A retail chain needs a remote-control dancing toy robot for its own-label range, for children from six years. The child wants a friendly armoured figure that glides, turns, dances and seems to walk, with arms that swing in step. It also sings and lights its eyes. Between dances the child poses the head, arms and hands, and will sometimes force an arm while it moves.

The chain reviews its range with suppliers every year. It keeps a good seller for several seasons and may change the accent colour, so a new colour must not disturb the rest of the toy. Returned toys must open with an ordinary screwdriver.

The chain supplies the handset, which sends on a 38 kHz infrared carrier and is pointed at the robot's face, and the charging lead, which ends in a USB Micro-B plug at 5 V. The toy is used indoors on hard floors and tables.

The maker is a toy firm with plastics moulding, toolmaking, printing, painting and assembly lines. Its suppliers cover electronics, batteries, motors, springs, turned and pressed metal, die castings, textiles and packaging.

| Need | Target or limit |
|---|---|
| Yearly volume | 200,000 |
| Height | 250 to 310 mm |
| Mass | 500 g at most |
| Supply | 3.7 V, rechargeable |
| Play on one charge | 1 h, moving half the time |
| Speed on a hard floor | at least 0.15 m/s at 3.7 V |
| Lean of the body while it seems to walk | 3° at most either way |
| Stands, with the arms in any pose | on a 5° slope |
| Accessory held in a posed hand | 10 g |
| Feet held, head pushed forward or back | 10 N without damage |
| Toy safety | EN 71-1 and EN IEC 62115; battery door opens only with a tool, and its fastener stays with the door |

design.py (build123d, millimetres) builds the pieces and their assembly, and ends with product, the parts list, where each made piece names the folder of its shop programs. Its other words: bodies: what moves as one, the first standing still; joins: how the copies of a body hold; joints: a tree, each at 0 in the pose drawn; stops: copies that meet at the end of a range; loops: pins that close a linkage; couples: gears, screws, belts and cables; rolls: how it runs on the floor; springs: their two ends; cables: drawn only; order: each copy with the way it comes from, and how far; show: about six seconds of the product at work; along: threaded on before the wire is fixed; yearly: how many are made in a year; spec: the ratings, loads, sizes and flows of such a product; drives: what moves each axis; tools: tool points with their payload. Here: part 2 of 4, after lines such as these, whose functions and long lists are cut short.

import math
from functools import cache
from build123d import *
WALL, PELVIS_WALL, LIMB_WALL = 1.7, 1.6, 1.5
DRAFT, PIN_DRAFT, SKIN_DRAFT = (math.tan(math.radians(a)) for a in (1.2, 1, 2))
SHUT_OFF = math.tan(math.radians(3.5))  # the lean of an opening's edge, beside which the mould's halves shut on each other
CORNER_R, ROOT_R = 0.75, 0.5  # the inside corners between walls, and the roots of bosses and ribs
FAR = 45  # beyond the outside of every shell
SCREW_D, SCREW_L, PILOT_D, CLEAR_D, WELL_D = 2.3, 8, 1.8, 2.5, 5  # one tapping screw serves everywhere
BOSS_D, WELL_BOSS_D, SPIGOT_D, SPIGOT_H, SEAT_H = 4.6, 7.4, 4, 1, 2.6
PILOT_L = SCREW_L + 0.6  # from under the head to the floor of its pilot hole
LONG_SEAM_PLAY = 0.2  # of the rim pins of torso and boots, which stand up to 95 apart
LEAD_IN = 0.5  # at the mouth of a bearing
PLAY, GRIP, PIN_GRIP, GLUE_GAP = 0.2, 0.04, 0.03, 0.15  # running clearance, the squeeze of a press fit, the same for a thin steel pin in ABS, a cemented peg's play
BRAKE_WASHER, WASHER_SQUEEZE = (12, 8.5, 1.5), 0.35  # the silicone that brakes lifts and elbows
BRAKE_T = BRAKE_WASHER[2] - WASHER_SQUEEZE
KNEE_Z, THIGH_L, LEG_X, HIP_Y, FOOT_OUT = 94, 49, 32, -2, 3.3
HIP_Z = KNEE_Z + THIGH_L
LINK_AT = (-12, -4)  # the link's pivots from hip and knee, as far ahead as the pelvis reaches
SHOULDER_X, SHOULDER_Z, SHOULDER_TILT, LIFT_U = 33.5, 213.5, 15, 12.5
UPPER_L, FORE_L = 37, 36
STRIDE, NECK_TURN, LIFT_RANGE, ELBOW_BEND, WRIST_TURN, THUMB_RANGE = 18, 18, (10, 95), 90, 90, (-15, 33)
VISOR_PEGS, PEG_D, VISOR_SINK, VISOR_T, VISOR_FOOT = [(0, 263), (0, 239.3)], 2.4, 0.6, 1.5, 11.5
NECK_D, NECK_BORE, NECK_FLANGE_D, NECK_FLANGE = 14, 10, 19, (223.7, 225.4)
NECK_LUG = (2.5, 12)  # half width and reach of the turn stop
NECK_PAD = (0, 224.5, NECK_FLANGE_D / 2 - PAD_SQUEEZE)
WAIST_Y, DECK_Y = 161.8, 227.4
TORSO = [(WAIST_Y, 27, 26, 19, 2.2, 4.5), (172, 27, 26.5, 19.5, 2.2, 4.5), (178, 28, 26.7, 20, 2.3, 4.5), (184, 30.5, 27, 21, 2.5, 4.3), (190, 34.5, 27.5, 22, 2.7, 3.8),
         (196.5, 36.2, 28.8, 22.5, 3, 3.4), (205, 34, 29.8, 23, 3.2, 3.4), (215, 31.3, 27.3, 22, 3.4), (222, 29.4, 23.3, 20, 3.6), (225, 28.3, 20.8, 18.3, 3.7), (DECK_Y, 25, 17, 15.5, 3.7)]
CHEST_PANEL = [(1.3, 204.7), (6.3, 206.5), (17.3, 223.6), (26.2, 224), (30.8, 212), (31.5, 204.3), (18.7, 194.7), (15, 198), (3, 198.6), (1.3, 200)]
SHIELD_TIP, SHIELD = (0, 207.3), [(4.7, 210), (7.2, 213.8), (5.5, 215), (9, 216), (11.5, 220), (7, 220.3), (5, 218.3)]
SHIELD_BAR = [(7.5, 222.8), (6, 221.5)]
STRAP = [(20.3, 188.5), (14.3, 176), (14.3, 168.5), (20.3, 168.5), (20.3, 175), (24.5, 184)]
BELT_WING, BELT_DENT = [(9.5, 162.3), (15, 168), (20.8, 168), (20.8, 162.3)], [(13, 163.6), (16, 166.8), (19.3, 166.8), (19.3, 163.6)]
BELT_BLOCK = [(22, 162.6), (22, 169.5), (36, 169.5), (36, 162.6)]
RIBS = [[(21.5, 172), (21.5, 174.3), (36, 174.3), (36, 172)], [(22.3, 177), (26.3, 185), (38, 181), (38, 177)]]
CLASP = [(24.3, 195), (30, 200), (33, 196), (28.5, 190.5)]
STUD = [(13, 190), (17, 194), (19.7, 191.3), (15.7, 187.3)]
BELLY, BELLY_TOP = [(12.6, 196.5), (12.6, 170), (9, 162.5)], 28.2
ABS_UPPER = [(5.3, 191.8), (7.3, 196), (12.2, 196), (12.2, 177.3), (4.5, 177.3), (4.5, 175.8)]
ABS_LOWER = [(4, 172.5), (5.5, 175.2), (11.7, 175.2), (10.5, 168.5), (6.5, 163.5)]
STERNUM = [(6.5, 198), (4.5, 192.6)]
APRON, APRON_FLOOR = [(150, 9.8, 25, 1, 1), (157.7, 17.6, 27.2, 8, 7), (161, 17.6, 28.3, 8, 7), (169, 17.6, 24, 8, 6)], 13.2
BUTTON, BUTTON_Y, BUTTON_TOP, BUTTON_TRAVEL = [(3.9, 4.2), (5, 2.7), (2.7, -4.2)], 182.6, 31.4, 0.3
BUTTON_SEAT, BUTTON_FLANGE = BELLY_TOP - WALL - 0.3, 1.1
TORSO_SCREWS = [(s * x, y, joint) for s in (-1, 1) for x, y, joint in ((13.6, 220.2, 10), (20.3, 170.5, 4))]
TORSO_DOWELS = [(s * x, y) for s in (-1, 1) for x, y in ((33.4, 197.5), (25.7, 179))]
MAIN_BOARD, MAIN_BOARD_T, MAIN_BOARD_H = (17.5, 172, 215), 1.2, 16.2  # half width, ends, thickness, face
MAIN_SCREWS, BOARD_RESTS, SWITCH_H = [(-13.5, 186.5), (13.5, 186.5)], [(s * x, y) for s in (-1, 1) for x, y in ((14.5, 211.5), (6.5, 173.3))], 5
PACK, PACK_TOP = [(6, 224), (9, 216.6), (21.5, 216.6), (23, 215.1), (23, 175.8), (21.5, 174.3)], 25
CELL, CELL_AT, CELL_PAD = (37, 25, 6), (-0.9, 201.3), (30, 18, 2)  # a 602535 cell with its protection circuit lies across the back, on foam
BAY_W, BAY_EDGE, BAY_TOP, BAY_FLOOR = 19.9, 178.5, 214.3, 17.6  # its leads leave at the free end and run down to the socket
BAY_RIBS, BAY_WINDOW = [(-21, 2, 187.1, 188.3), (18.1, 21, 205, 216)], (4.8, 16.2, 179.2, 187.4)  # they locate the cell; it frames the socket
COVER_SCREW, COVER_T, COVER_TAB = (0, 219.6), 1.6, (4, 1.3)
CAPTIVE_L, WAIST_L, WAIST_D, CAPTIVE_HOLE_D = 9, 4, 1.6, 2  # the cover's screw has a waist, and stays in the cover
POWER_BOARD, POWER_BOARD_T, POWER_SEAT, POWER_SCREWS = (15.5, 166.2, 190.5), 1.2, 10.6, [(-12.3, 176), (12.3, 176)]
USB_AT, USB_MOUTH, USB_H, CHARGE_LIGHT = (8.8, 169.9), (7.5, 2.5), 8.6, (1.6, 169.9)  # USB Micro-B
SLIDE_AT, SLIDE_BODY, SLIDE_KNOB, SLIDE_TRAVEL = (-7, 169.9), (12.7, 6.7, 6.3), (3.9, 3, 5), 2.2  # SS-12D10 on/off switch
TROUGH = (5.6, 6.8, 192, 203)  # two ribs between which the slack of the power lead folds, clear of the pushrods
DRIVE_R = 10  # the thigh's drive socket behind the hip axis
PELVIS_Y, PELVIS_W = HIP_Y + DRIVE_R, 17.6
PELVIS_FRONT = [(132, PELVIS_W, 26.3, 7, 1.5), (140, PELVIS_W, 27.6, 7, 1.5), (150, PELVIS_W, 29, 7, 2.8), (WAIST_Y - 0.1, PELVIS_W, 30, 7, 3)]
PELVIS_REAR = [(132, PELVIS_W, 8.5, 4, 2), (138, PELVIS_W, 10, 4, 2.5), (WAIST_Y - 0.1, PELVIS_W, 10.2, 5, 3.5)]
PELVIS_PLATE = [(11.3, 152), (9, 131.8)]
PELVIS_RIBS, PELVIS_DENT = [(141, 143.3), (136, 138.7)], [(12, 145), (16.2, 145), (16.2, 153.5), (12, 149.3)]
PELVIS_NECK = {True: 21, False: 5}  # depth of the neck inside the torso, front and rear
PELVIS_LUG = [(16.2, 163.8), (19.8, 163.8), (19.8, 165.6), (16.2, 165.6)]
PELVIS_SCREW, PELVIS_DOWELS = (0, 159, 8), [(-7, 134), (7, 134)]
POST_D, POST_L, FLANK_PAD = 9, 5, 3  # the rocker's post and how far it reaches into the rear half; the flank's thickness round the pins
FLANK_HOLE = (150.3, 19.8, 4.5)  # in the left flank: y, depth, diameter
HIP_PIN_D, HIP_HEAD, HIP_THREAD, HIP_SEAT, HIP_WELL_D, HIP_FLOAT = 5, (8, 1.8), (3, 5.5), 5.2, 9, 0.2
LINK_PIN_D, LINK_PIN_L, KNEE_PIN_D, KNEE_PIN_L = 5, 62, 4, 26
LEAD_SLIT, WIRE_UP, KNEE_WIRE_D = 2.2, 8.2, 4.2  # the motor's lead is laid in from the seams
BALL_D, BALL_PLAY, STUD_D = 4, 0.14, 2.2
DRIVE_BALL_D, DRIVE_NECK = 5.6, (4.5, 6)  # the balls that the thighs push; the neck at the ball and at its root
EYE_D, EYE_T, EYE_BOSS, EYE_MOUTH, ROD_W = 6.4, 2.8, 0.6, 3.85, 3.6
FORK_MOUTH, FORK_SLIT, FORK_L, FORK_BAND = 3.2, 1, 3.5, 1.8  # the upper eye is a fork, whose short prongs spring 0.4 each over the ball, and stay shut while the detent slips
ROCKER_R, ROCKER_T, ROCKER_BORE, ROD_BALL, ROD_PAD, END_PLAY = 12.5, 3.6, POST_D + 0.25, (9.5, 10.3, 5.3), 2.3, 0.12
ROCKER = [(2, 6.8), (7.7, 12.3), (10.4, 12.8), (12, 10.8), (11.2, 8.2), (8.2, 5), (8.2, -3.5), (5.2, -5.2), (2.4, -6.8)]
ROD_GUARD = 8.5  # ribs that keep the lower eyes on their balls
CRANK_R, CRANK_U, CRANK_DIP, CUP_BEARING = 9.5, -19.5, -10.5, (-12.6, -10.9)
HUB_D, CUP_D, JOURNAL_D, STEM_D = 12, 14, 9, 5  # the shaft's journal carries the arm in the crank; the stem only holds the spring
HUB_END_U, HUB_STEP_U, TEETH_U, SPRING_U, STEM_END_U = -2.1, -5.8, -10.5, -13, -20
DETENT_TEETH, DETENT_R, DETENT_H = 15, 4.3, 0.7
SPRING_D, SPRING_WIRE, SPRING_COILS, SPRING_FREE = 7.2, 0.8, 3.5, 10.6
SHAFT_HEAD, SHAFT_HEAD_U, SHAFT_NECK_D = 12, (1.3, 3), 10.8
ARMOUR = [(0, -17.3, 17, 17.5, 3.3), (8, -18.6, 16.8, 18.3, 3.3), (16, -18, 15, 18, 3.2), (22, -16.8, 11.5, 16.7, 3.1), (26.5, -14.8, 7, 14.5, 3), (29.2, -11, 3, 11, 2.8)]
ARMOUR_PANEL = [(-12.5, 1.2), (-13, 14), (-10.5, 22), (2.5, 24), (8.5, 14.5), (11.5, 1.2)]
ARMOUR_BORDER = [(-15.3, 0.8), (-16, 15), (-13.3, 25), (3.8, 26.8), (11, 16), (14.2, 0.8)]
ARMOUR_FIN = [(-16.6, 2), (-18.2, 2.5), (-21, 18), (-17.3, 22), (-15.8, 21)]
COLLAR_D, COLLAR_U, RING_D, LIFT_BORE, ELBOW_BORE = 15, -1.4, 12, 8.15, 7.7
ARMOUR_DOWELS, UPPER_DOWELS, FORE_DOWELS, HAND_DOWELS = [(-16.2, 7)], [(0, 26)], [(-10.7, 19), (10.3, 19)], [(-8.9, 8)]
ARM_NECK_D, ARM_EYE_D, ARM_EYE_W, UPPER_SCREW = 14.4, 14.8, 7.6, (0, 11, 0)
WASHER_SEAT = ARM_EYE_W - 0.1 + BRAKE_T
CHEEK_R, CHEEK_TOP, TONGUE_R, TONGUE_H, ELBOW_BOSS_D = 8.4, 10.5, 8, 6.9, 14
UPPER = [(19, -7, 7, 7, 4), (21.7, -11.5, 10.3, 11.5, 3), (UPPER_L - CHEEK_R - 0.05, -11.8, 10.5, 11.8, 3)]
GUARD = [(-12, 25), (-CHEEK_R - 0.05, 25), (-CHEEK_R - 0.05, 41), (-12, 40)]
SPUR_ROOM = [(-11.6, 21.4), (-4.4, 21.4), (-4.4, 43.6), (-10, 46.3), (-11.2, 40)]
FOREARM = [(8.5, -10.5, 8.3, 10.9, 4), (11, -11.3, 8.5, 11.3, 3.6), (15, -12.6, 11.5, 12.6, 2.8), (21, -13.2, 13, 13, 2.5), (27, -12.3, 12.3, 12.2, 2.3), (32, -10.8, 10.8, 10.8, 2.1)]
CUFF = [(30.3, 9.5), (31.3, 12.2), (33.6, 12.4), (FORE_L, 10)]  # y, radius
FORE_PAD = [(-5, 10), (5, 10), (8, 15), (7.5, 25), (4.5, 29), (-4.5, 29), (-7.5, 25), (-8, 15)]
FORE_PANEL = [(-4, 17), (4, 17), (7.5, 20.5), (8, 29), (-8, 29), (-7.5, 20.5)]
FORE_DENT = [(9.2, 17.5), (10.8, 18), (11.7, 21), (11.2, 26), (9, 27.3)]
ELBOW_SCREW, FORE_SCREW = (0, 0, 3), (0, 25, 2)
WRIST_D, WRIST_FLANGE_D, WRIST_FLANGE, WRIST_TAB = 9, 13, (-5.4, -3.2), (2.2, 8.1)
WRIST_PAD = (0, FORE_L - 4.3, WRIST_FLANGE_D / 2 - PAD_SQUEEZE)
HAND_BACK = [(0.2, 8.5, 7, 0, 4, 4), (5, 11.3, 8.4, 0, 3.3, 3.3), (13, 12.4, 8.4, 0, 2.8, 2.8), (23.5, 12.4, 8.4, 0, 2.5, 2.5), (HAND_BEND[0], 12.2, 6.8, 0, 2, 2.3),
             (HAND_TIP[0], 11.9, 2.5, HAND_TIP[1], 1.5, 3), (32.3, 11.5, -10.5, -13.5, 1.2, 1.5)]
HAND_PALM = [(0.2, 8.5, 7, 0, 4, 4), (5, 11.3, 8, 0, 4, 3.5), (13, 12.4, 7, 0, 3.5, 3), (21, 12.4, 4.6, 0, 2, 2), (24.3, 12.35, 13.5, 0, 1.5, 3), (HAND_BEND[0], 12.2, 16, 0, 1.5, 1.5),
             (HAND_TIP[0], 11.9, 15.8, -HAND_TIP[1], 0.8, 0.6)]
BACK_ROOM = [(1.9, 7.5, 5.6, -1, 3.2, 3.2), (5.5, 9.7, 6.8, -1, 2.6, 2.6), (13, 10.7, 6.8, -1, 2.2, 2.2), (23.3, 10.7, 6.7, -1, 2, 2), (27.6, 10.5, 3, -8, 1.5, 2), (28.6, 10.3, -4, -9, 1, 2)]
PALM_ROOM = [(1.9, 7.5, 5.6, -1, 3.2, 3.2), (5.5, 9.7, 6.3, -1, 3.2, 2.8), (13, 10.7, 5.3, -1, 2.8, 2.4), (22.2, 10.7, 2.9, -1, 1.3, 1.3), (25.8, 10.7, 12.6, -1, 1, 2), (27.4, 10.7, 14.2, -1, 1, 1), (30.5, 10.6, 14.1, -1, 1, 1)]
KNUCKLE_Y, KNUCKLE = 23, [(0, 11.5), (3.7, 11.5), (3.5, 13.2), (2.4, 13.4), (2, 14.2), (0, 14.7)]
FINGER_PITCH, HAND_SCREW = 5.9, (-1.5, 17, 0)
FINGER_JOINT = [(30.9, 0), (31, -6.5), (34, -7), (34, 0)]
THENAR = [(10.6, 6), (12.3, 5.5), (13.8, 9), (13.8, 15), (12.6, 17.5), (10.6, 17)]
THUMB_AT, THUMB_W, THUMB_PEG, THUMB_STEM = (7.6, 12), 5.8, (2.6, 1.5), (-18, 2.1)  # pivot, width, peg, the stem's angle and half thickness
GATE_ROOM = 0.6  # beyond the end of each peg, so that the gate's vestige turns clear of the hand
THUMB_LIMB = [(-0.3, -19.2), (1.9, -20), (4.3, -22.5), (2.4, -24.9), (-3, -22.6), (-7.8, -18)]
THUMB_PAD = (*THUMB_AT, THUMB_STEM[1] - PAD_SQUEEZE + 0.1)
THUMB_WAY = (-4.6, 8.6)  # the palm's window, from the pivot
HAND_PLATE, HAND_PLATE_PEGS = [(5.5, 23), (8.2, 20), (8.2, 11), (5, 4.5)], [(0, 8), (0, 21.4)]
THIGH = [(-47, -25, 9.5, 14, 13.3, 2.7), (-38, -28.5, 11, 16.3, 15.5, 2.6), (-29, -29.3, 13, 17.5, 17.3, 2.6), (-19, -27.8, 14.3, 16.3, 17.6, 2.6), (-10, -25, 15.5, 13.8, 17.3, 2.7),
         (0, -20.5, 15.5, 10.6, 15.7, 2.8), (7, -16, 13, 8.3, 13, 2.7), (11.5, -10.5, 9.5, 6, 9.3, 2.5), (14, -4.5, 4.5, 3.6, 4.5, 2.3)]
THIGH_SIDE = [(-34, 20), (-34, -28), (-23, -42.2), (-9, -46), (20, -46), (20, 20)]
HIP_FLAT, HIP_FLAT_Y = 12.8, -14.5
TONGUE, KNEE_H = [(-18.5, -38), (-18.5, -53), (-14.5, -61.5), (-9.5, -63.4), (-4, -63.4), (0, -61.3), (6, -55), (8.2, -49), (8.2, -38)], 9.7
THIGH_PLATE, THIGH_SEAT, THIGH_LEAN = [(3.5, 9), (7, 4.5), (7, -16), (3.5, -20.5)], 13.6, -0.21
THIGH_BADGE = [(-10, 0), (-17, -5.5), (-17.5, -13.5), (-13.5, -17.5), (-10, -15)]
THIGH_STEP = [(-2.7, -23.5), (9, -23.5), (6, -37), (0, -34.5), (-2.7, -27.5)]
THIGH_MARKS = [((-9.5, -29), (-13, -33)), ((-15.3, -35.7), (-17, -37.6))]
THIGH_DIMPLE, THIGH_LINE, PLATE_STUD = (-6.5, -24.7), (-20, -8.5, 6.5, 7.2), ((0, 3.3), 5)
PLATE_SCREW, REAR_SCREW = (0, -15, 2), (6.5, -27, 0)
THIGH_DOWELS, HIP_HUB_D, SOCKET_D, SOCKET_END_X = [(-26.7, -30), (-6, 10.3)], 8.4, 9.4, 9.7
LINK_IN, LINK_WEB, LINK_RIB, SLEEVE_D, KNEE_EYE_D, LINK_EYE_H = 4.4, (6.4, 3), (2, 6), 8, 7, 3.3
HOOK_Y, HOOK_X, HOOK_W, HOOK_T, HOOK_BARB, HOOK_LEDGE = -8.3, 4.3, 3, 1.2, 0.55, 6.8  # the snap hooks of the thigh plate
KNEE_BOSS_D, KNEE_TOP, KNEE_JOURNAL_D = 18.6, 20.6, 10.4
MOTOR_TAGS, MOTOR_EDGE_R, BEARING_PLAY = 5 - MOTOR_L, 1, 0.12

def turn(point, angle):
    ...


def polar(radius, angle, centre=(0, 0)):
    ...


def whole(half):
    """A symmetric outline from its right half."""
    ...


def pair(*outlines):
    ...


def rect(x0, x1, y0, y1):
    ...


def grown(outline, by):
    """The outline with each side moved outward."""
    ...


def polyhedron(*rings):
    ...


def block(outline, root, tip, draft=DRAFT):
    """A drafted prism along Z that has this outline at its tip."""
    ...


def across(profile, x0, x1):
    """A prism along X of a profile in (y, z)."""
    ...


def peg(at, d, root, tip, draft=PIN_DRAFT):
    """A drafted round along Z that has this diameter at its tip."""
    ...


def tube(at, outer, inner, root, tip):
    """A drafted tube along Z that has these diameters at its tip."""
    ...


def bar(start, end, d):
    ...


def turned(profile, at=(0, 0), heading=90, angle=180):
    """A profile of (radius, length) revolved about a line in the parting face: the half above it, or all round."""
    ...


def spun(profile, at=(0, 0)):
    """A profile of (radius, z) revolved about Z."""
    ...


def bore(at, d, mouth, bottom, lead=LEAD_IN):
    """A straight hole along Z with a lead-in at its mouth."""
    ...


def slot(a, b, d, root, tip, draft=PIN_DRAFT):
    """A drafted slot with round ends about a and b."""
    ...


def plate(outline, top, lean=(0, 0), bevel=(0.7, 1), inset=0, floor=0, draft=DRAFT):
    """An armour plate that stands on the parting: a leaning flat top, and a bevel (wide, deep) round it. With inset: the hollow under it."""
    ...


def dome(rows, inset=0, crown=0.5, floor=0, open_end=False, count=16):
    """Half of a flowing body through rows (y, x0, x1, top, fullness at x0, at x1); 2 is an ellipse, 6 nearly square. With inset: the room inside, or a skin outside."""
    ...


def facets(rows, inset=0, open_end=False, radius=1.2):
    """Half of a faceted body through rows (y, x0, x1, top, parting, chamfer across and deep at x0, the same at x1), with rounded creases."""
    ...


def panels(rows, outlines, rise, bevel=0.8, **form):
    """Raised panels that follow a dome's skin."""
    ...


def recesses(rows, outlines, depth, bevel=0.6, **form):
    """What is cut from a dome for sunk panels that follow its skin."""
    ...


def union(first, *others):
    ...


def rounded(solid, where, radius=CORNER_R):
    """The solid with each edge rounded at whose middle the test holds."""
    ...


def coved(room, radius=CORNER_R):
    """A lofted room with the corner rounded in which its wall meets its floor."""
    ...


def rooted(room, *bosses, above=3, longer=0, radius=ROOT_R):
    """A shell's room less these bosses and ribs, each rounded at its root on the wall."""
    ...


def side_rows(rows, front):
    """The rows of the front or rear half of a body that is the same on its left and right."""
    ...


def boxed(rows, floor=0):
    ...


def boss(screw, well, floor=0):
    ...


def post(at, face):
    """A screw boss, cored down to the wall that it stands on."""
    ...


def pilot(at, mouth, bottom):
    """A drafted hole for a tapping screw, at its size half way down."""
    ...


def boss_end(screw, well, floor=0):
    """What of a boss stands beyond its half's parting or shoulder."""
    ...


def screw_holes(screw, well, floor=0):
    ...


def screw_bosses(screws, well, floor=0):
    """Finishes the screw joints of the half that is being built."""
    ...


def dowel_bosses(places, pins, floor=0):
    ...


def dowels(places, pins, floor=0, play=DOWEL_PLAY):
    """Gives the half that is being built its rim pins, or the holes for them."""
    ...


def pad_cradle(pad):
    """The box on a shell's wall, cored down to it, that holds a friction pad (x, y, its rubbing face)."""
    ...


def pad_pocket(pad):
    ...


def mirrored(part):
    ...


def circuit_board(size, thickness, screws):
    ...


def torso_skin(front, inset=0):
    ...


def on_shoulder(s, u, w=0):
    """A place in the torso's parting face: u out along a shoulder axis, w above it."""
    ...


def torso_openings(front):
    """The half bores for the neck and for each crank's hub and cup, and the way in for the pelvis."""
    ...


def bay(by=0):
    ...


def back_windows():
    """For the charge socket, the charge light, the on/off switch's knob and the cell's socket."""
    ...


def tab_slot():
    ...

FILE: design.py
def torso_half(front):
    rows = side_rows(TORSO, front)
    with BuildPart() as half:
        add(torso_skin(front))
        add(panels(rows, pair(BELT_BLOCK), 2.2, 0.5))
        room, bosses, inside = torso_skin(front, WALL), [boss(s, not front) for s in TORSO_SCREWS], dowel_bosses(TORSO_DOWELS, front)
        inside += [block([on_shoulder(s, u, w) for u, w in rib], FAR, -1, PIN_DRAFT) for s in (1, -1) for rib in (rect(HUB_STEP_U + 0.15, 2, -8.5, 8.5), rect(*CUP_BEARING, -9, 9))]
        if front:
            add(panels(rows, pair(CHEST_PANEL, *RIBS), 1.2, 0.7))
            add(panels(rows, [[SHIELD_TIP, *whole(SHIELD)], whole(SHIELD_BAR)], 1, 0.45))
            add(panels(rows, pair(STRAP, BELT_WING), 1.8, 1))
            add([block(o, 30, 17, 0.05).cut(dome(rows, -0.9)) for o in pair(BELT_DENT)], mode=Mode.SUBTRACT)
            add([plate(o, 21.3, (lean, 0), (0.8, 1.2)) for o, lean in zip(pair(CLASP), (-0.7, 0.7))])
            add([plate(o, 27.3, (lean, 0), (0.8, 1.2)) for o, lean in zip(pair(STUD), (-0.35, 0.35))])
            add([plate(whole(ABS_UPPER), BELLY_TOP + 1.3, floor=BELLY_TOP - 1.5, bevel=(0.6, 0.9)), plate(whole(ABS_LOWER), BELLY_TOP + 1.4, (0, 0.08), (1.1, 0.9), floor=BELLY_TOP - 1.5),
                 plate(whole(STERNUM), BELLY_TOP + 2.2, floor=BELLY_TOP - 1, bevel=(0.9, 1.2))])
            stop = turn((NECK_LUG[0], NECK_LUG[1]), -NECK_TURN)[0] + 0.05
            inside += [block(o, FAR, NECK_LUG[1] - 3, PIN_DRAFT) for o in pair(rect(stop, stop + 1.8, NECK_FLANGE[0], DECK_Y))]
            inside += bosses + [post(at, MAIN_BOARD_H) for at in MAIN_SCREWS] + [peg(at, 2.4, FAR, MAIN_BOARD_H) for at in BOARD_RESTS]
        else:
            add(panels(rows, pair(*RIBS), 1.2, 0.7))
            inside += [pad_cradle(NECK_PAD), slot(COVER_SCREW, (0, DECK_Y), BOSS_D, FAR, BAY_FLOOR - 1.5), *(peg(at, BOSS_D, FAR, POWER_SEAT) for at in POWER_SCREWS)]
            room = rooted(room.cut(bay(1.4)).solid(), *bosses, *(block(o, BAY_FLOOR - 1, 0.5, PIN_DRAFT) for o in pair(rect(*TROUGH))))
        add(room.cut(*inside), mode=Mode.SUBTRACT)
        add(torso_openings(front), mode=Mode.SUBTRACT)
        screw_bosses(TORSO_SCREWS, not front)
        dowels(TORSO_DOWELS, front, play=LONG_SEAM_PLAY)
        if front:
            add(block([(x, y + BUTTON_Y) for x, y in grown(whole(BUTTON), PLAY)], FAR, BELLY_TOP - 4, 0), mode=Mode.SUBTRACT)
            add([pilot(at, MAIN_BOARD_H, MAIN_BOARD_H - MAIN_BOARD_T + PILOT_L) for at in MAIN_SCREWS], mode=Mode.SUBTRACT)
        else:
            thread = PACK_TOP + COVER_T - WAIST_L + 0.2
            add([rooted(bay(), *(block(rect(*rib), BAY_FLOOR - 1, BAY_FLOOR + 4, PIN_DRAFT) for rib in BAY_RIBS), longer=8), pad_pocket(NECK_PAD), tab_slot()], mode=Mode.SUBTRACT)
            add([pilot(COVER_SCREW, thread, PACK_TOP + COVER_T - CAPTIVE_L - 0.6), bore(COVER_SCREW, CLEAR_D, PACK_TOP, thread, 0.3)], mode=Mode.SUBTRACT)
            add([*(pilot(at, POWER_SEAT, POWER_SEAT - POWER_BOARD_T + PILOT_L) for at in POWER_SCREWS), *back_windows()], mode=Mode.SUBTRACT)
    return half.part


def make_torso_front():
    return torso_half(True)


def make_torso_rear():
    return torso_half(False)


def make_button():
    seat, outline = BUTTON_SEAT, whole(BUTTON)
    with BuildPart() as button:
        add(plate(outline, BUTTON_TOP, bevel=(0.8, 0.8), floor=seat - 0.5))
        add(block(grown(outline, 1.2), seat - BUTTON_FLANGE, seat))
        add(block(grown(outline, -1.3), seat - 2, BUTTON_TOP - 1.5).cut(peg((0, 0), 2.4, FAR, 0, 0)), mode=Mode.SUBTRACT)
        add(peg((0, 0), 2.4, seat, MAIN_BOARD_H + SWITCH_H, 0))
    return button.part


def make_main_board():
    return circuit_board(MAIN_BOARD, MAIN_BOARD_T, MAIN_SCREWS)


def make_switch_body():
    with BuildPart() as body:  # 6 x 6 tact switch
        Box(6, 6, 3.5, align=(Align.CENTER, Align.CENTER, Align.MIN))
        add(peg((0, 0), 3.6, 4, 2, 0), mode=Mode.SUBTRACT)
    return body.part


def make_switch_plunger():
    with BuildPart() as plunger:
        add(peg((0, 0), 3.5, 2 + BUTTON_TRAVEL, SWITCH_H, 0))
    return plunger.part


def make_power_board():
    return circuit_board(POWER_BOARD, POWER_BOARD_T, POWER_SCREWS)


def make_power_switch():
    with BuildPart() as body:
        Box(*SLIDE_BODY, align=(Align.CENTER, Align.CENTER, Align.MIN))
        with Locations((0, 0, SLIDE_BODY[2] - 2)):
            Box(SLIDE_KNOB[0] + SLIDE_TRAVEL, SLIDE_KNOB[1] + 0.1, 2, align=(Align.CENTER, Align.CENTER, Align.MIN), mode=Mode.SUBTRACT)
    return body.part


def make_switch_slider():
    length, width, proud = SLIDE_KNOB
    with BuildPart() as knob:
        with Locations((0, 0, SLIDE_BODY[2] - 2)):
            Box(length, width, proud + 2, align=(Align.CENTER, Align.CENTER, Align.MIN))
        chamfer(knob.edges().group_by(Axis.Z)[-1], 0.4)
    return knob.part


def make_cell():
    with BuildPart() as cell:
        Box(*CELL, align=(Align.CENTER, Align.CENTER, Align.MIN))
        fillet(cell.edges().filter_by(Axis.X), 2)
    return cell.part


def make_cell_pad():
    with BuildPart() as pad:
        Box(*CELL_PAD, align=(Align.CENTER, Align.CENTER, Align.MIN))
    return pad.part


def make_battery_cover():
    half, top, edge, (tab_w, tab_l) = BAY_W + 1.4, BAY_TOP + 0.9, BAY_EDGE, COVER_TAB
    outline = whole([(3, COVER_SCREW[1] + 3), (6, top), (half - 1, top), (half, top - 1), (half, edge + 0.1)])
    with BuildPart() as cover:
        add(plate(outline, PACK_TOP + COVER_T, bevel=(0.6, 0.6), floor=PACK_TOP))
        add(across([(edge + 0.1, PACK_TOP + 0.5), (edge + 0.05, PACK_TOP - 1.4), (edge - tab_l, PACK_TOP - 1.4), (edge - tab_l, PACK_TOP - 2), (edge - tab_l + 0.5, PACK_TOP - 2.5),
                    (edge + 1.2, PACK_TOP - 2.5), (edge + 1.3, PACK_TOP + 0.5)], -tab_w, tab_w))
        add(peg(COVER_SCREW, CAPTIVE_HOLE_D, FAR, 0, 0), mode=Mode.SUBTRACT)
    return cover.part


def make_charge_socket():
    with BuildPart() as socket:  # upright USB Micro-B receptacle; z = 0 lies on the board
        with BuildSketch():
            RectangleRounded(*USB_MOUTH, 0.6)
        extrude(amount=USB_H)
        with BuildSketch(Plane.XY.offset(USB_H)):
            RectangleRounded(6.9, 1.85, 0.4)
        extrude(amount=-3.5, mode=Mode.SUBTRACT)
    return socket.part


# ================================================================ pelvis and linkage
def pelvis_skin(front, inset=0):
    depth, top = PELVIS_NECK[front], PELVIS_LUG[-1][1]
    neck = facets(boxed([(y, PELVIS_W - 0.4, depth - 0.05, 1.5, 1.5) for y in (154, top)]), inset, open_end=True, radius=0.6)
    if inset < PELVIS_WALL:  # its rim leans
        neck &= block(rect(-FAR, FAR, 0, top - SHUT_OFF * (depth + 1)), -1, depth + 0.5, SHUT_OFF)
    if not front:
        body = facets(boxed(PELVIS_REAR), inset)
        return union(coved(body, ROOT_R) if inset == PELVIS_WALL else body, neck)
    behind_apron = whole([(APRON[0][1] + 0.2, APRON[0][0] - 0.15), (APRON[1][1] + 2.2, APRON[1][0] + 1.8), (APRON[1][1] + 2.2, 170)])
    body = union(facets(boxed(PELVIS_FRONT), inset), plate(whole(PELVIS_PLATE), 30.8, (0, 0.17), (1, 1.3), inset))
    step = rounded(block(grown(behind_apron, inset), FAR, depth - inset, PIN_DRAFT), lambda p: p.Z < depth + 1 and p.Y < APRON[1][0], ROOT_R + inset)
    return union(body.cut(step), neck)


def flank_notches(front):
    """Open to the seam in both flanks: where the thighs' drive sockets swing, and the slits into which the motors' leads are laid."""
    deep = SOCKET_D / 2 + 0.45 + rocker_float(STRIDE) * front
    swing, y = DRIVE_R * math.sin(math.radians(STRIDE)) + SOCKET_D / 2 + 0.45, HIP_Z + WIRE_UP
    way = [(HIP_Z - swing - 0.1, -1), (HIP_Z - swing, 2.6), (HIP_Z - swing + 2.8, deep), (HIP_Z + swing - 2.8, deep), (HIP_Z + swing, 2.6), (HIP_Z + swing + 0.1, -1)]
    slits = [block(o, -1, DRIVE_R + LEAD_SLIT / 2, SHUT_OFF) for o in pair(rect(14, 20, y - LEAD_SLIT / 2, y + LEAD_SLIT / 2))]
    return [across(way, s * 14, s * 20) for s in (1, -1)] + slits * front


def pelvis_bores(s):
    """Bores across the front half, which side cores form: a slip fit for the hip pin, a press fit for the link pin."""
    bores = [bar((14.3, *FLANK_HOLE[:2]), (FAR, *FLANK_HOLE[:2]), FLANK_HOLE[2])] * (s > 0)
    for y, z, d, start in ((HIP_Z, DRIVE_R, HIP_PIN_D + 0.06, 1.2), (HIP_Z + LINK_AT[1], DRIVE_R - LINK_AT[0], LINK_PIN_D - GRIP, 0)):
        r, mouth = d / 2, PELVIS_W - DRAFT * z
        bores.append(Pos(0, 0, z) * turned([(0, start), (r, start), (r, mouth - 0.4), (r + 0.7, mouth + 0.3), (r + 0.7, FAR), (0, FAR)], (0, y), 90 - s * 90, 360))
    return bores


def post_core(by=0):
    return peg((0, HIP_Z), POST_D - 3.4 + 2 * by, -POST_L - 1, PELVIS_FRONT[1][2] + 0.5 + by, PIN_DRAFT / 2)


def pelvis_half(front):
    centre = (0, HIP_Z)
    with BuildPart() as half:
        add(pelvis_skin(front))
        add([block(o, 0, 13 if front else 3, PIN_DRAFT) for o in pair(grown(PELVIS_LUG, -0.1))])
        room, screw_boss, inside = pelvis_skin(front, PELVIS_WALL), boss(PELVIS_SCREW, not front), dowel_bosses(PELVIS_DOWELS, front)
        if front:
            add([plate(o, 27.7, (lean, 0.16), (0.5, 0.7), floor=19) for y0, y1 in PELVIS_RIBS for o, lean in zip(pair(rect(9.5, 16.2, y0, y1)), (-0.2, 0.2))])
            add([block(o, 31, 24, 0.03).cut(facets(boxed(PELVIS_FRONT), 0.5)) for o in pair(PELVIS_DENT)], mode=Mode.SUBTRACT)
            pads = [block(o, FAR, SOCKET_D / 2, PIN_DRAFT) for o in pair(rect(PELVIS_W - FLANK_PAD, 20, 130, HIP_Z + 4.5))]
            guards = [slot(*((ball.X, ball.Z) for ball in (rocker_ball(s, -STRIDE), rocker_ball(s, STRIDE))), 1.2, FAR, ROD_GUARD) for s in (1, -1)]
            keel, stub = (block(rect(-0.6, 0.6, *span), FAR, ROCKER_T / 2 + rocker_float(STRIDE) + END_PLAY, PIN_DRAFT / 2) for span in ((130, HIP_Z), (HIP_Z, HIP_Z + 6.5)))
            room = rooted(rooted(room, screw_boss, *pads, *guards, above=SOCKET_D), keel, longer=20)
            inside += [peg(centre, POST_D, FAR, -POST_L, 0.6 * PIN_DRAFT), stub]
        else:  # a ring takes the post's end and keeps the rocker on it
            ring = tube(centre, POST_D + 3.2, POST_D + PLAY, FAR, ROCKER_T / 2 + END_PLAY)
            room = rounded(rooted(room, screw_boss, above=2).cut(ring).solid(), lambda p: p.Z > POST_L + 2 and math.dist((p.X, p.Y), centre) < POST_D / 2 + PLAY)
        add(room.cut(*inside), mode=Mode.SUBTRACT)
        add(flank_notches(front), mode=Mode.SUBTRACT)
        screw_bosses([PELVIS_SCREW], not front)
        dowels(PELVIS_DOWELS, front)
        if front:
            r = POST_D / 2
            add(spun([(0, 1), (r + 0.04, 1), (r - 0.01, LEAD_IN - POST_L), (r - LEAD_IN, -POST_L), (0, -POST_L)], centre))
            add(post_core(), mode=Mode.SUBTRACT)
    return half.part


def make_pelvis_front():
    with BuildPart() as half:
        add(pelvis_half(True))
        add(pelvis_bores(1) + pelvis_bores(-1), mode=Mode.SUBTRACT)
    return half.part


def make_pelvis_rear():
    return pelvis_half(False)


def ball_stud(centre, heading, length, ball_d=BALL_D, necks=(STUD_D, STUD_D + 0.3)):
    """A ball on a neck that comes from behind it, lying in the parting face."""
    r, neck, root = ball_d / 2, necks[0] / 2, necks[1] / 2
    joint = -math.sqrt(r * r - neck * neck)
    p = lambda along, out: (*(a + b for a, b in zip(centre, turn((along, out), heading))), 0)
    outline = Wire([Edge.make_three_point_arc(p(r, 0), p(0, r), p(joint, neck)), *Wire.make_polygon([p(joint, neck), p(-length, root), p(-length, 0), p(r, 0)], close=False).edges()])
    return Solid.revolve(Face(outline), 360, Axis((*centre, 0), (*polar(1, heading), 0)))


def make_rocker():
    with BuildPart() as rocker:
        with BuildSketch():
            Polygon(*reversed(whole(ROCKER)), align=None)
            Circle(ROCKER_BORE / 2, mode=Mode.SUBTRACT)
        extrude(amount=ROCKER_T / 2, both=True)
        for s in (1, -1):
            at = (s * ROD_BALL[0], ROD_BALL[1])
            add(ball_stud((s * ROCKER_R, 0), 90 - s * 90, 4.6, DRIVE_BALL_D, DRIVE_NECK) & block(rect(-FAR, FAR, -FAR, FAR), -ROCKER_T / 2, ROCKER_T / 2, 0))
            add([peg(at, BALL_D + PLAY, 1, ROD_PAD), Pos(*at, ROD_BALL[2]) * Rot(0, -90, 0) * ball_stud((0, 0), 0, 3.6)])
    return rocker.part


def crank_ball(s, elevation):
    """Where a crank's ball is, with the hips at their drawn height."""
    ahead, up = polar(CRANK_R, elevation)
    x, z = on_shoulder(s, CRANK_U, up)
    return Vector(x, -ahead, z)


def rocker_tilt(stride):
    return -math.degrees(math.asin(DRIVE_R * math.sin(math.radians(stride)) / ROCKER_R))


def rocker_float(stride):
    """How far the thighs' sockets draw the rocker forward on its post."""
    return DRIVE_R * (1 - math.cos(math.radians(stride)))


def rocker_ball(s, stride):
    x, z = turn((s * ROD_BALL[0], ROD_BALL[1]), rocker_tilt(stride))
    return Vector(x, PELVIS_Y - rocker_float(stride) - ROD_BALL[2], HIP_Z + z)


ROD_L = (crank_ball(1, CRANK_DIP) - rocker_ball(1, 0)).length


def fork_band():
    """The band across the fork that has the snap lips; the stop lips lie beside it on the other face, so that the mould draws straight."""
    return block(rect(-EYE_D, EYE_D, ROD_L - FORK_BAND / 2, ROD_L + FORK_BAND / 2), EYE_T, -EYE_T, 0)


def make_pushrod():
    top, seat = (0, ROD_L), BALL_D + BALL_PLAY
    with BuildPart() as rod:  # the balls come in from -Z
        with BuildSketch():
            with Locations((0, 0), top):
                Circle(EYE_D / 2)
            with Locations((0, ROD_L / 2)):
                Rectangle(ROD_W, ROD_L)
        extrude(amount=EYE_T / 2, both=True)
        add(peg((0, 0), EYE_D - 0.2, 0, EYE_T / 2 + EYE_BOSS, 0))
        add([peg((0, 0), seat, 0, EYE_T, 0), peg((0, 0), EYE_MOUTH, -EYE_T, EYE_T, 0), peg(top, FORK_MOUTH, -EYE_T, EYE_T, 0), slot((0, ROD_L - FORK_L), (0, ROD_L + EYE_D), FORK_SLIT, -EYE_T, EYE_T, 0)], mode=Mode.SUBTRACT)
        add([peg(top, seat, 0, EYE_T, 0) & fork_band(), peg(top, seat, 0, -EYE_T, 0).cut(fork_band())], mode=Mode.SUBTRACT)
        with Locations((0, 0), top):
            Sphere(seat / 2 - 0.01, mode=Mode.SUBTRACT)
    return rod.part


def detent_teeth(way, reach=DETENT_R):
    """A ring of radial V teeth about z = TEETH_U whose crests point along way."""
    rim = [(*polar(reach, 180 * k / DETENT_TEETH), TEETH_U + way * (DETENT_H / 2 * reach / DETENT_R * (-1) ** k - 0.01)) for k in range(2 * DETENT_TEETH)]
    base = [(x, y, TEETH_U - way * 1) for x, y, _ in rim]
    polygons = [base, *([(0, 0, TEETH_U - way * 0.01), rim[k - 1], rim[k]] for k in range(len(rim))), *([rim[k - 1], base[k - 1], base[k], rim[k]] for k in range(len(rim)))]
    return Solid(Shell([Face(Wire.make_polygon(p)) for p in polygons]))


def make_crank():
    face, end, r = TEETH_U - DETENT_H / 2 - 0.1, CRANK_U - 2, (JOURNAL_D + BEARING_PLAY) / 2
    with BuildPart() as crank:  # Z is the shoulder axis, outward
        add(spun([(0, face), (r - 0.08, face), (r, HUB_END_U - 0.4), (r + 0.4, HUB_END_U), (HUB_D / 2 - 0.2, HUB_END_U), (HUB_D / 2, HUB_END_U - 0.3), (HUB_D / 2, HUB_STEP_U),
                  (CUP_D / 2 - 0.15, HUB_STEP_U), (CUP_D / 2, CRANK_U), (CUP_D / 2 - 0.05, end), (0, end)]))
        flat = [(HUB_D / 2 + 0.02, HUB_STEP_U + 0.1), (HUB_D / 2 + 0.17, CRANK_U), (HUB_D / 2 + 0.12, end - 1), (CUP_D, end - 1), (CUP_D, HUB_STEP_U + 0.1)]  # room for the pushrod
        add(polyhedron(*([(x, y, z) for x, z in flat] for y in (-CUP_D, CUP_D))), mode=Mode.SUBTRACT)
        add([detent_teeth(1, r + 0.3), Pos(0, 0, CRANK_U) * ball_stud((CRANK_R, 0), 0, 3.8)])
        add([peg((0, 0), STEM_D + PLAY, 0, SPRING_U - 1, 0), peg((0, 0), SPRING_D + 1, end - 1, SPRING_U)], mode=Mode.SUBTRACT)
    return crank.part

def make_shoulder_shaft():
    face, (u0, u1) = TEETH_U + DETENT_H / 2 + 0.1, SHAFT_HEAD_U
    with BuildPart() as shaft:
        with BuildSketch(Plane.XY.offset(u0)):
            RectangleRounded(SHAFT_HEAD, SHAFT_HEAD, 1)
        extrude(amount=u1 - u0)
        neck, r, step = SHAFT_NECK_D / 2 - 0.05, JOURNAL_D / 2, HUB_END_U + 0.3
        add([spun([(0, u0 + 0.1), (neck, u0 + 0.1), (neck, step), (r + 0.45, step), (r, step - 0.5), (r - 0.08, face), (0, face)]), detent_teeth(-1)])
        add(spun([(0, face), (STEM_D / 2, face), (STEM_D / 2, SPRING_U), (STEM_D / 2 - 0.1, STEM_END_U + 0.3), (STEM_D / 2 - 0.4, STEM_END_U), (0, STEM_END_U)]))
        add(peg((0, 0), 3.1, STEM_END_U + 0.5, STEM_END_U - 0.35, 0))  # centres the washer
        add([spun([(0, u1 + 1), (3.6, u1 + 1), (3.5, 0.5), (2.8, -0.5), (2.7, face + 1.2), (0, face + 1.2)]), pilot((0, 0), STEM_END_U, STEM_END_U - 0.5 + PILOT_L)], mode=Mode.SUBTRACT)
    return shaft.part


def make_detent_spring():
    with BuildPart() as spring:
        with BuildSketch():
            Circle(SPRING_D / 2)
            Circle(SPRING_D / 2 - SPRING_WIRE, mode=Mode.SUBTRACT)
        extrude(amount=SPRING_U - STEM_END_U)
    return spring.part


# ================================================================ arm
ARMOUR_ROWS = [(*r, r[-1]) for r in ARMOUR]
LIFT_SCREW = (0, LIFT_U, ARM_EYE_W)


def armour_openings():
    """The slot in which the arm lifts, whose ends stop it, and the seat of the shaft."""
    reach, (low, high), centre = ARM_NECK_D / 2 - 0.1, LIFT_RANGE, (0, LIFT_U)
    a, b = polar(reach, low - 90, centre), polar(reach, high + 90, centre)
    outline = [a, polar(30, low, a), polar(45, (low + high) / 2, centre), polar(30, high, b), b]
    u0, u1, half = *SHAFT_HEAD_U, SHAFT_HEAD / 2 + 0.08
    return [plate(outline, ARM_EYE_W - 0.1, bevel=(3.8, 3.8), floor=-1, draft=SHUT_OFF), bar((0, COLLAR_U - 1, 0), (0, u0, 0), SHAFT_NECK_D),
            block(rect(-half, half, u0 - 0.08, u1 + 0.08), -1, half, PIN_DRAFT)]


@cache
def armour_half(front):
    centre, ring_tip = LIFT_SCREW[:2], ARM_EYE_W - 0.1
    with BuildPart() as half:
        add(dome(ARMOUR_ROWS, count=12))
        add(panels(ARMOUR_ROWS, [ARMOUR_BORDER], 0.6, 0.5))
        add(panels(ARMOUR_ROWS, [ARMOUR_PANEL], 1.5, 1.3))
        add([plate(ARMOUR_FIN, 4.5, bevel=(0.6, 1.5)), turned([(0, COLLAR_U), (COLLAR_D / 2, COLLAR_U + 0.1), (COLLAR_D / 2, 1), (0, 1)])])
        inside = [block(o, FAR, -1, PIN_DRAFT) for o in pair(rect(4, 7.2, -1, SHAFT_HEAD_U[1] + 1.2))] + dowel_bosses(ARMOUR_DOWELS, front)
        inside += [tube(centre, RING_D, LIFT_BORE + 1, FAR, ring_tip + 0.05), boss(LIFT_SCREW, False)] if front else [peg(centre, RING_D, FAR, WASHER_SEAT)]
        add(dome(ARMOUR_ROWS, LIMB_WALL, count=12).cut(*inside), mode=Mode.SUBTRACT)
        add(armour_openings(), mode=Mode.SUBTRACT)
        add(boss_end(LIFT_SCREW, False) if front else peg(centre, WELL_BOSS_D, WASHER_SEAT + 0.5, -ARM_EYE_W))
        add(screw_holes(LIFT_SCREW, not front), mode=Mode.SUBTRACT)
        dowels(ARMOUR_DOWELS, front)
    return half.part


def make_brake_washer():
    outside, inside, thickness = BRAKE_WASHER
    with BuildPart() as washer:
        Cylinder(outside / 2, thickness, align=(Align.CENTER, Align.CENTER, Align.MAX))
        Hole(inside / 2)
    return washer.part


def make_armour_front_left():
    return armour_half(True)


def make_armour_rear_left():
    return mirrored(armour_half(False))


def make_armour_front_right():
    return mirrored(armour_half(True))


def make_armour_rear_right():
    return armour_half(False)


def upper_arm_room(inset):
    r, end = ARM_NECK_D / 2 - inset, UPPER[1][0] + 1
    return union(facets([(y, x0, x1, top, 0, c, c, c, c) for y, x0, x1, top, c in UPPER], inset), turned([(0, 4.2 + inset), (r, 4.4 + inset), (r, end), (0, end)], angle=360),
                 block(grown(SPUR_ROOM, -inset), -1, TONGUE_H - inset),
                 block(rect(-7.5, TONGUE_R - 0.6 - inset, 23, UPPER_L - 4.6 - inset), -1, TONGUE_H - inset - 0.1))


@cache
def upper_arm_half(outer):
    r, elbow, stop = ARM_EYE_D / 2, (0, UPPER_L), UPPER_L + FOREARM[0][0] + 0.22
    with BuildPart() as half:
        add(facets([(y, x0, x1, top, 0, c, c, c, c) for y, x0, x1, top, c in UPPER]))
        add(turned([(0, 0.5), (ARM_NECK_D / 2, 0.5), (ARM_NECK_D / 2, UPPER[1][0]), (0, UPPER[1][0])]))
        add(turned([(0, -ARM_EYE_W), (r - 0.4, 0.16 - ARM_EYE_W), (r, 0.5 - ARM_EYE_W), (r, ARM_EYE_W - 0.5), (r - 0.4, ARM_EYE_W - 0.16), (0, ARM_EYE_W)], heading=0))
        add([peg(elbow, 2 * TONGUE_R, 0, TONGUE_H), block([(-11, 26), (TONGUE_R - 0.2, 26), (TONGUE_R - 0.2, UPPER_L), (-8, stop), (-10, stop), (-11, GUARD[-1][1])], 0, TONGUE_H, PIN_DRAFT)])
        add(plate(GUARD, 11.3, bevel=(0.9, 1.5)))
        add(upper_arm_room(LIMB_WALL).cut(boss(UPPER_SCREW, not outer), block(rect(-1, 1, 0, UPPER_SCREW[1]), FAR, -9, 0), *dowel_bosses(UPPER_DOWELS, outer)), mode=Mode.SUBTRACT)
        add([bar((-10, 0, 0), (10, 0, 0), LIFT_BORE), peg(elbow, ELBOW_BORE, FAR, -1)], mode=Mode.SUBTRACT)
        screw_bosses([UPPER_SCREW], not outer)
        dowels(UPPER_DOWELS, outer)
    return half.part


def make_upper_arm_outer_left():
    return upper_arm_half(True)


def make_upper_arm_inner_left():
    return mirrored(upper_arm_half(False))


def make_upper_arm_outer_right():
    return mirrored(upper_arm_half(True))


def make_upper_arm_inner_right():
    return upper_arm_half(False)


FOREARM_ROWS = [(*r, r[-1]) for r in FOREARM]


def forearm_skin(outer, inset=0):
    (y0, r0), (y1, r1), (y2, r2), (y3, r3) = CUFF
    cuff, r, end = [(0, y0), (r0, y0), (r1, y1), (r2, y2), (r3, y3 - 0.2), (0, y3)], 10.4 - inset, FORE_L + WRIST_FLANGE[1] + LIMB_WALL + 0.27 - inset
    parts = [turned([(0, 27), (r, 27.2), (r, end - 0.2), (0, end)], angle=360) if inset else turned(cuff)]
    if outer:
        parts.append(plate(FORE_PAD, 15.6, (0, -0.03), (2.3, 2.6), inset))
    return union(dome(FOREARM_ROWS, inset), *parts)


def elbow_gap(outer):
    """The room for the upper arm's tongue, which the brake washer in the inner cheek presses against the outer one."""
    gap = block(rect(-12, 12, -12, FOREARM[0][0] + 0.25), -1, TONGUE_H + 0.3 * (not outer))
    return gap if outer else gap.fuse(peg((0, 0), BRAKE_WASHER[0] + 0.5, 0, TONGUE_H + BRAKE_T))


def wrist_bore(by=0):
    return bar((0, FORE_L + WRIST_FLANGE[1] - 0.5, 0), (0, FORE_L + 1, 0), WRIST_D + PLAY + 2 * by)


@cache
def forearm_half(outer):
    screws, r = [ELBOW_SCREW, FORE_SCREW], ELBOW_BOSS_D / 2
    with BuildPart() as half:
        add(forearm_skin(outer))
        add(slot((0, 0), (0, 4), 2 * CHEEK_R - 0.1, TONGUE_H - 1, CHEEK_TOP) & block(rect(-12, 12, -12, 10), 0, FAR, 0))
        add(spun([(r, CHEEK_TOP - 0.5), (r - 0.6, CHEEK_TOP + 0.8), (r - 2, CHEEK_TOP + 0.8), (r - 2.8, CHEEK_TOP - 0.5)]))
        add(recesses(FOREARM_ROWS, [FORE_DENT], 0.5, 0.3) if outer else recesses(FOREARM_ROWS, [FORE_PANEL], 0.5, 1), mode=Mode.SUBTRACT)
        inside = [boss(FORE_SCREW, not outer), *dowel_bosses(FORE_DOWELS, outer)]
        if not outer:  # the wrist's brake and stops
            inside.append(pad_cradle(WRIST_PAD))
            inside += [block(o, FAR, WRIST_TAB[0] + 0.05, PIN_DRAFT) for o in pair(rect(WRIST_FLANGE_D / 2 + 0.4, 14, FORE_L + WRIST_FLANGE[0], FORE_L))]
        add([forearm_skin(outer, LIMB_WALL).cut(*inside), elbow_gap(outer)], mode=Mode.SUBTRACT)
        add([wrist_bore()] if outer else [wrist_bore(), pad_pocket(WRIST_PAD)], mode=Mode.SUBTRACT)
        add(peg(ELBOW_SCREW, WELL_BOSS_D, TONGUE_H + BRAKE_T + 0.5, ELBOW_SCREW[2] if outer else -ELBOW_SCREW[2]))
        add(boss_end(FORE_SCREW, not outer) + (boss_end(ELBOW_SCREW, False) if outer else []))
        add([screw_holes(s, not outer) for s in screws], mode=Mode.SUBTRACT)
        dowels(FORE_DOWELS, outer)
    return half.part


def make_forearm_outer_left():
    return forearm_half(True)


def make_forearm_inner_left():
    return mirrored(forearm_half(False))


def make_forearm_outer_right():
    return mirrored(forearm_half(True))


def make_forearm_inner_right():
    return forearm_half(False)


def hand_body(rows, inset=0):
    return facets([(y, -w, w, top, parting, a, d, a, d) for y, w, top, parting, a, d in rows], inset, radius=1.5)


def thumb_window():
    """The slot in the palm through which the thumb is threaded; its end stops the thumb as it opens."""
    (x, y), (angle, half), far = THUMB_AT, THUMB_STEM, THUMB_WAY[1]
    swing = math.radians(angle + THUMB_RANGE[0])
    edge = lambda depth: (y + depth * math.tan(swing) - (half + 0.04) / math.cos(swing), depth)
    return across([edge(3), (y + far, 3), (y + far + 0.15, 12), edge(12)], x - THUMB_W / 2 - 0.1, x + THUMB_W / 2 + 0.1)


def thumb_pocket():
    (x, y), half = THUMB_AT, THUMB_W / 2 + 0.12
    return block(rect(x - half, x + half, y + THUMB_WAY[0], y + THUMB_WAY[1] - 0.1), -1, 3.3, PIN_DRAFT)


def hand_bores(by=0):
    (x, y), (d, length) = THUMB_AT, THUMB_PEG
    reach = THUMB_W / 2 + length + GATE_ROOM + by
    return [bar((0, WRIST_FLANGE[0] - 1, 0), (0, 2.5, 0), WRIST_D - 2 * (LIMB_WALL - by)), bar((x - reach, y, 0), (x + reach, y, 0), d + PLAY + 2 * by)]


@cache
def hand_half(back):
    (low, high), (x, y), r = WRIST_FLANGE, THUMB_AT, WRIST_FLANGE_D / 2
    with BuildPart() as half:
        add(hand_body(HAND_BACK if back else HAND_PALM))
        add(turned([(0, low), (r, low + 0.1), (r, high - 0.05), (WRIST_D / 2, high), (WRIST_D / 2, 1), (0, 1)]))
        add([turned(KNUCKLE, (0, KNUCKLE_Y), heading) for heading in (0, 180)])
        add(plate(THENAR, 4.5 if back else 9.5, bevel=(0.9, 2.5)))
        inside = [boss(HAND_SCREW, not back), block(rect(x - THUMB_W / 2 - 1.7, x - THUMB_W / 2 - 0.2, y - 3, y + 3), FAR / 4, -2, PIN_DRAFT),
                  block(rect(x + THUMB_W / 2 + 0.2, 14, y - 3, y + 3), FAR / 4, -2, PIN_DRAFT), *dowel_bosses(HAND_DOWELS, back)]
        if back:
            inside.append(pad_cradle(THUMB_PAD))
            add(block(rect(-WRIST_TAB[0], WRIST_TAB[0], low + 0.2, high - 0.2), 0, WRIST_TAB[1], PIN_DRAFT))
            skin = [(row[0] - 0.4, row[2] - 0.2) for row in HAND_BACK[-3:]]
            groove = [(skin[0][0], 9), *skin, (skin[-1][0] + 0.05, -16), (35, -16), (35, 9)]
            add([across(groove, k * FINGER_PITCH - 0.35, k * FINGER_PITCH + 0.35) for k in (-1, 0, 1)], mode=Mode.SUBTRACT)
            add([across(joint, -14, 14) for joint in ([(24.4, 9), (24.6, 7.3), (25.5, 6.9), (25.8, 9)], FINGER_JOINT)], mode=Mode.SUBTRACT)
        add(hand_body(BACK_ROOM if back else PALM_ROOM).cut(*inside), mode=Mode.SUBTRACT)
        add(thumb_pocket(), mode=Mode.SUBTRACT)
        add(hand_bores() + ([pad_pocket(THUMB_PAD), *(peg(at, PEG_D + GLUE_GAP, FAR, 5, 0) for at in HAND_PLATE_PEGS)] if back else [thumb_window()]), mode=Mode.SUBTRACT)
        screw_bosses([HAND_SCREW], not back)
        dowels(HAND_DOWELS, back)
    return half.part


def make_hand_back_left():
    return hand_half(True)


def make_hand_palm_left():
    return mirrored(hand_half(False))


def make_hand_back_right():
    return mirrored(hand_half(True))


def make_hand_palm_right():
    return hand_half(False)


def make_thumb():
    (angle, half), (d, length) = THUMB_STEM, THUMB_PEG
    outline = [*(turn(p, angle) for p in ((-half, 1), (-half / 2, half), (half / 2, half), (half, 1), (half, -15.5))), *THUMB_LIMB, turn((-half, -16), angle)]
    with BuildPart() as thumb:  # X toward the fingers, Y toward the back of the hand
        add(plate(outline, THUMB_W / 2, bevel=(0.5, 0.5)))
        add(peg((0, 0), d, 1, THUMB_W / 2 + length, 0))
        add(peg((-4.2, -18.5), 2.4, THUMB_W, 1.6, 0.1), mode=Mode.SUBTRACT)
        mirror(about=Plane.XY)
    return thumb.part


def make_hand_plate():
    with BuildPart() as cover:
        add(plate(whole(HAND_PLATE), 1.7, bevel=(1.5, 1)))
        add([spun([(0, 1), (PEG_D / 2, 1), (PEG_D / 2, -1.9), (PEG_D / 2 - 0.3, -2.2), (0, -2.2)], at) for at in HAND_PLATE_PEGS])
    return cover.part


# ================================================================ thigh
def thigh_rows(outer):
    return [(y, x0, x1, out if outer else inn, n, n + 0.6) for y, x0, x1, out, inn, n in THIGH]


def thigh_skin(outer, inset=0):
    body = dome(thigh_rows(outer), inset, crown=0.55, count=20) & block(grown(THIGH_SIDE, -inset - DRAFT * 20), -2, 20)
    if not outer:
        y, z = HIP_FLAT_Y - inset / 2, HIP_FLAT - inset
        flat = rounded(across([(20, z), (y, z), (y - 8, z + 8), (20, z + 8)], -40, 40), lambda p: math.dist((p.Y, p.Z), (y, z)) < 0.1, LIMB_WALL + inset)
        body = rooted(body, flat, radius=CORNER_R) if inset == LIMB_WALL else body.cut(flat)
    parts = [plate(TONGUE, KNEE_H, bevel=(1, 1), inset=inset)]
    if outer:
        parts.append(plate(grown(whole(THIGH_PLATE), 1.2), THIGH_SEAT, (0, THIGH_LEAN), (1, 1.2), inset))
    return union(body.cut(peg((0, -THIGH_L), KNEE_BOSS_D + 0.8 + 2 * inset, FAR, KNEE_H - inset - 0.05)), *parts)


def pin_way(pivot, d, root, tip, past=0):
    """The slot in which the link's sleeve, or its knee pin, swings about a pivot; its ends stop the stride, unless they lie past it."""
    radius, middle, half = math.hypot(*LINK_AT), bearing_to((0, 0), LINK_AT), (d + PLAY) / 2
    swing = STRIDE - math.degrees(PLAY / 2 / radius) + 0.1 + past
    at = lambda out, side, beyond=0: (*polar(beyond, middle + side * (swing + 90), polar(radius + out, middle + side * swing, pivot)), tip)
    arcs = [[at(out, side) for side in (-1, 0, 1)] for out in (-half, half)] + [[at(-half, side), at(0, side, half), at(half, side)] for side in (-1, 1)]
    return Solid.extrude(Face(Wire([Edge.make_three_point_arc(*arc) for arc in arcs])), (0, 0, root - tip))


def knee_wire_way(by=0):
    return bar((*polar(10, -62, (0, -THIGH_L)), 0), (*polar(5.5, -62, (0, -THIGH_L)), 0), KNEE_WIRE_D + 2 * by)


def hip_wire_way():
    """The slit, from the seam behind the thigh's crown to above the hip, into which the motor's lead is laid."""
    return slot((0.6, WIRE_UP), (14, WIRE_UP + 3), LEAD_SLIT, -1, HIP_FLAT + 2, SHUT_OFF)


def hook_way(along, beside, tip):
    """The sleeve, or the window in it, through which the hooks of the thigh plate reach."""
    return block(rect(-HOOK_X - along, HOOK_X + along, HOOK_Y - HOOK_W / 2 - beside, HOOK_Y + HOOK_W / 2 + beside), FAR, tip, PIN_DRAFT)


@cache
def thigh_half(outer):
    rows, form, reach, hub = thigh_rows(outer), dict(crown=0.55), LEG_X - SOCKET_END_X, LEG_X - PELVIS_W - 0.05
    hip, knee, socket = (0, 0), (0, -THIGH_L), (DRIVE_R, 0)
    with BuildPart() as half:
        add(thigh_skin(outer))
        add(panels(rows, [THIGH_BADGE, THIGH_STEP] if outer else [THIGH_STEP], 1, 0.8, **form))
        add(block(rect(*THIGH_LINE), 15, -0.4, PIN_DRAFT).cut(dome(rows, 0.35, **form)), mode=Mode.SUBTRACT)
        room, bosses = thigh_skin(outer, LIMB_WALL), [boss(REAR_SCREW, not outer), peg(hip, HIP_HUB_D, FAR, -1)]
        inside = [boss(PLATE_SCREW, outer), *dowel_bosses(THIGH_DOWELS, outer)]
        if outer:
            marks = [peg(THIGH_DIMPLE, 2.8, FAR, 5, 0), *(slot(a, b, 2, FAR, 5, 0) for a, b in THIGH_MARKS)]
            add([m.cut(dome(rows, 0.5, **form)) for m in marks], mode=Mode.SUBTRACT)
            inside += [*bosses, peg(hip, HIP_WELL_D + 2.8, FAR, HIP_SEAT - 1.8), hook_way(1.4, 2.4, HOOK_LEDGE)]
        else:
            above_knee = room.edges().filter_by(GeomType.BSPLINE).filter_by(lambda edge: (edge @ 0.5).X < LINK_AT[0] and (edge @ 0.5).Y < THIGH_SIDE[1][1] and (edge @ 0.5).Z > 3)
            room = rooted(room.fillet(CORNER_R, above_knee), *bosses)
            add([peg(hip, HIP_HUB_D, HIP_FLAT - 1, hub), peg(socket, SOCKET_D, 5, reach)])
        add(room.cut(*inside), mode=Mode.SUBTRACT)
        holes = [bore(knee, KNEE_JOURNAL_D + PLAY, KNEE_H, -1, 0.3), pin_way(knee, KNEE_PIN_D + PLAY, FAR, -1, 1)]
        if outer:
            holes += [bore(hip, HIP_PIN_D + BEARING_PLAY, 0, HIP_SEAT + 1, 0.3), peg(hip, HIP_WELL_D, FAR, HIP_SEAT), hook_way(0.1, 0.15, HOOK_LEDGE - 0.5)]
        else:  # the hip's bearing is the last 3 mm, next to the pelvis
            holes += [bore(hip, HIP_PIN_D + BEARING_PLAY, hub, hub - 4), peg(hip, HIP_PIN_D + BEARING_PLAY + 0.02, -1, hub - 3.5), pin_way(hip, SLEEVE_D, FAR, 2), hip_wire_way(),
                      peg(socket, DRIVE_BALL_D, reach + 1, HIP_FLAT, PIN_DRAFT / 2), bore(socket, DRIVE_BALL_D, reach, reach - 1.2, 0.9)]
        add(holes, mode=Mode.SUBTRACT)
        add(knee_wire_way(), mode=Mode.SUBTRACT)
        screw_bosses([PLATE_SCREW], outer)
        screw_bosses([REAR_SCREW], not outer)
        dowels(THIGH_DOWELS, outer)
    return half.part


def make_thigh_outer_left():
    return thigh_half(True)


def make_thigh_inner_left():
    return mirrored(thigh_half(False))


def make_thigh_outer_right():
    return mirrored(thigh_half(True))


def make_thigh_inner_right():
    return thigh_half(False)


def thigh_seat(y):
    """The height of the face on which the thigh plate lies."""
    return THIGH_SEAT + THIGH_LEAN * (y - (THIGH_PLATE[0][1] + THIGH_PLATE[-1][1]) / 2)
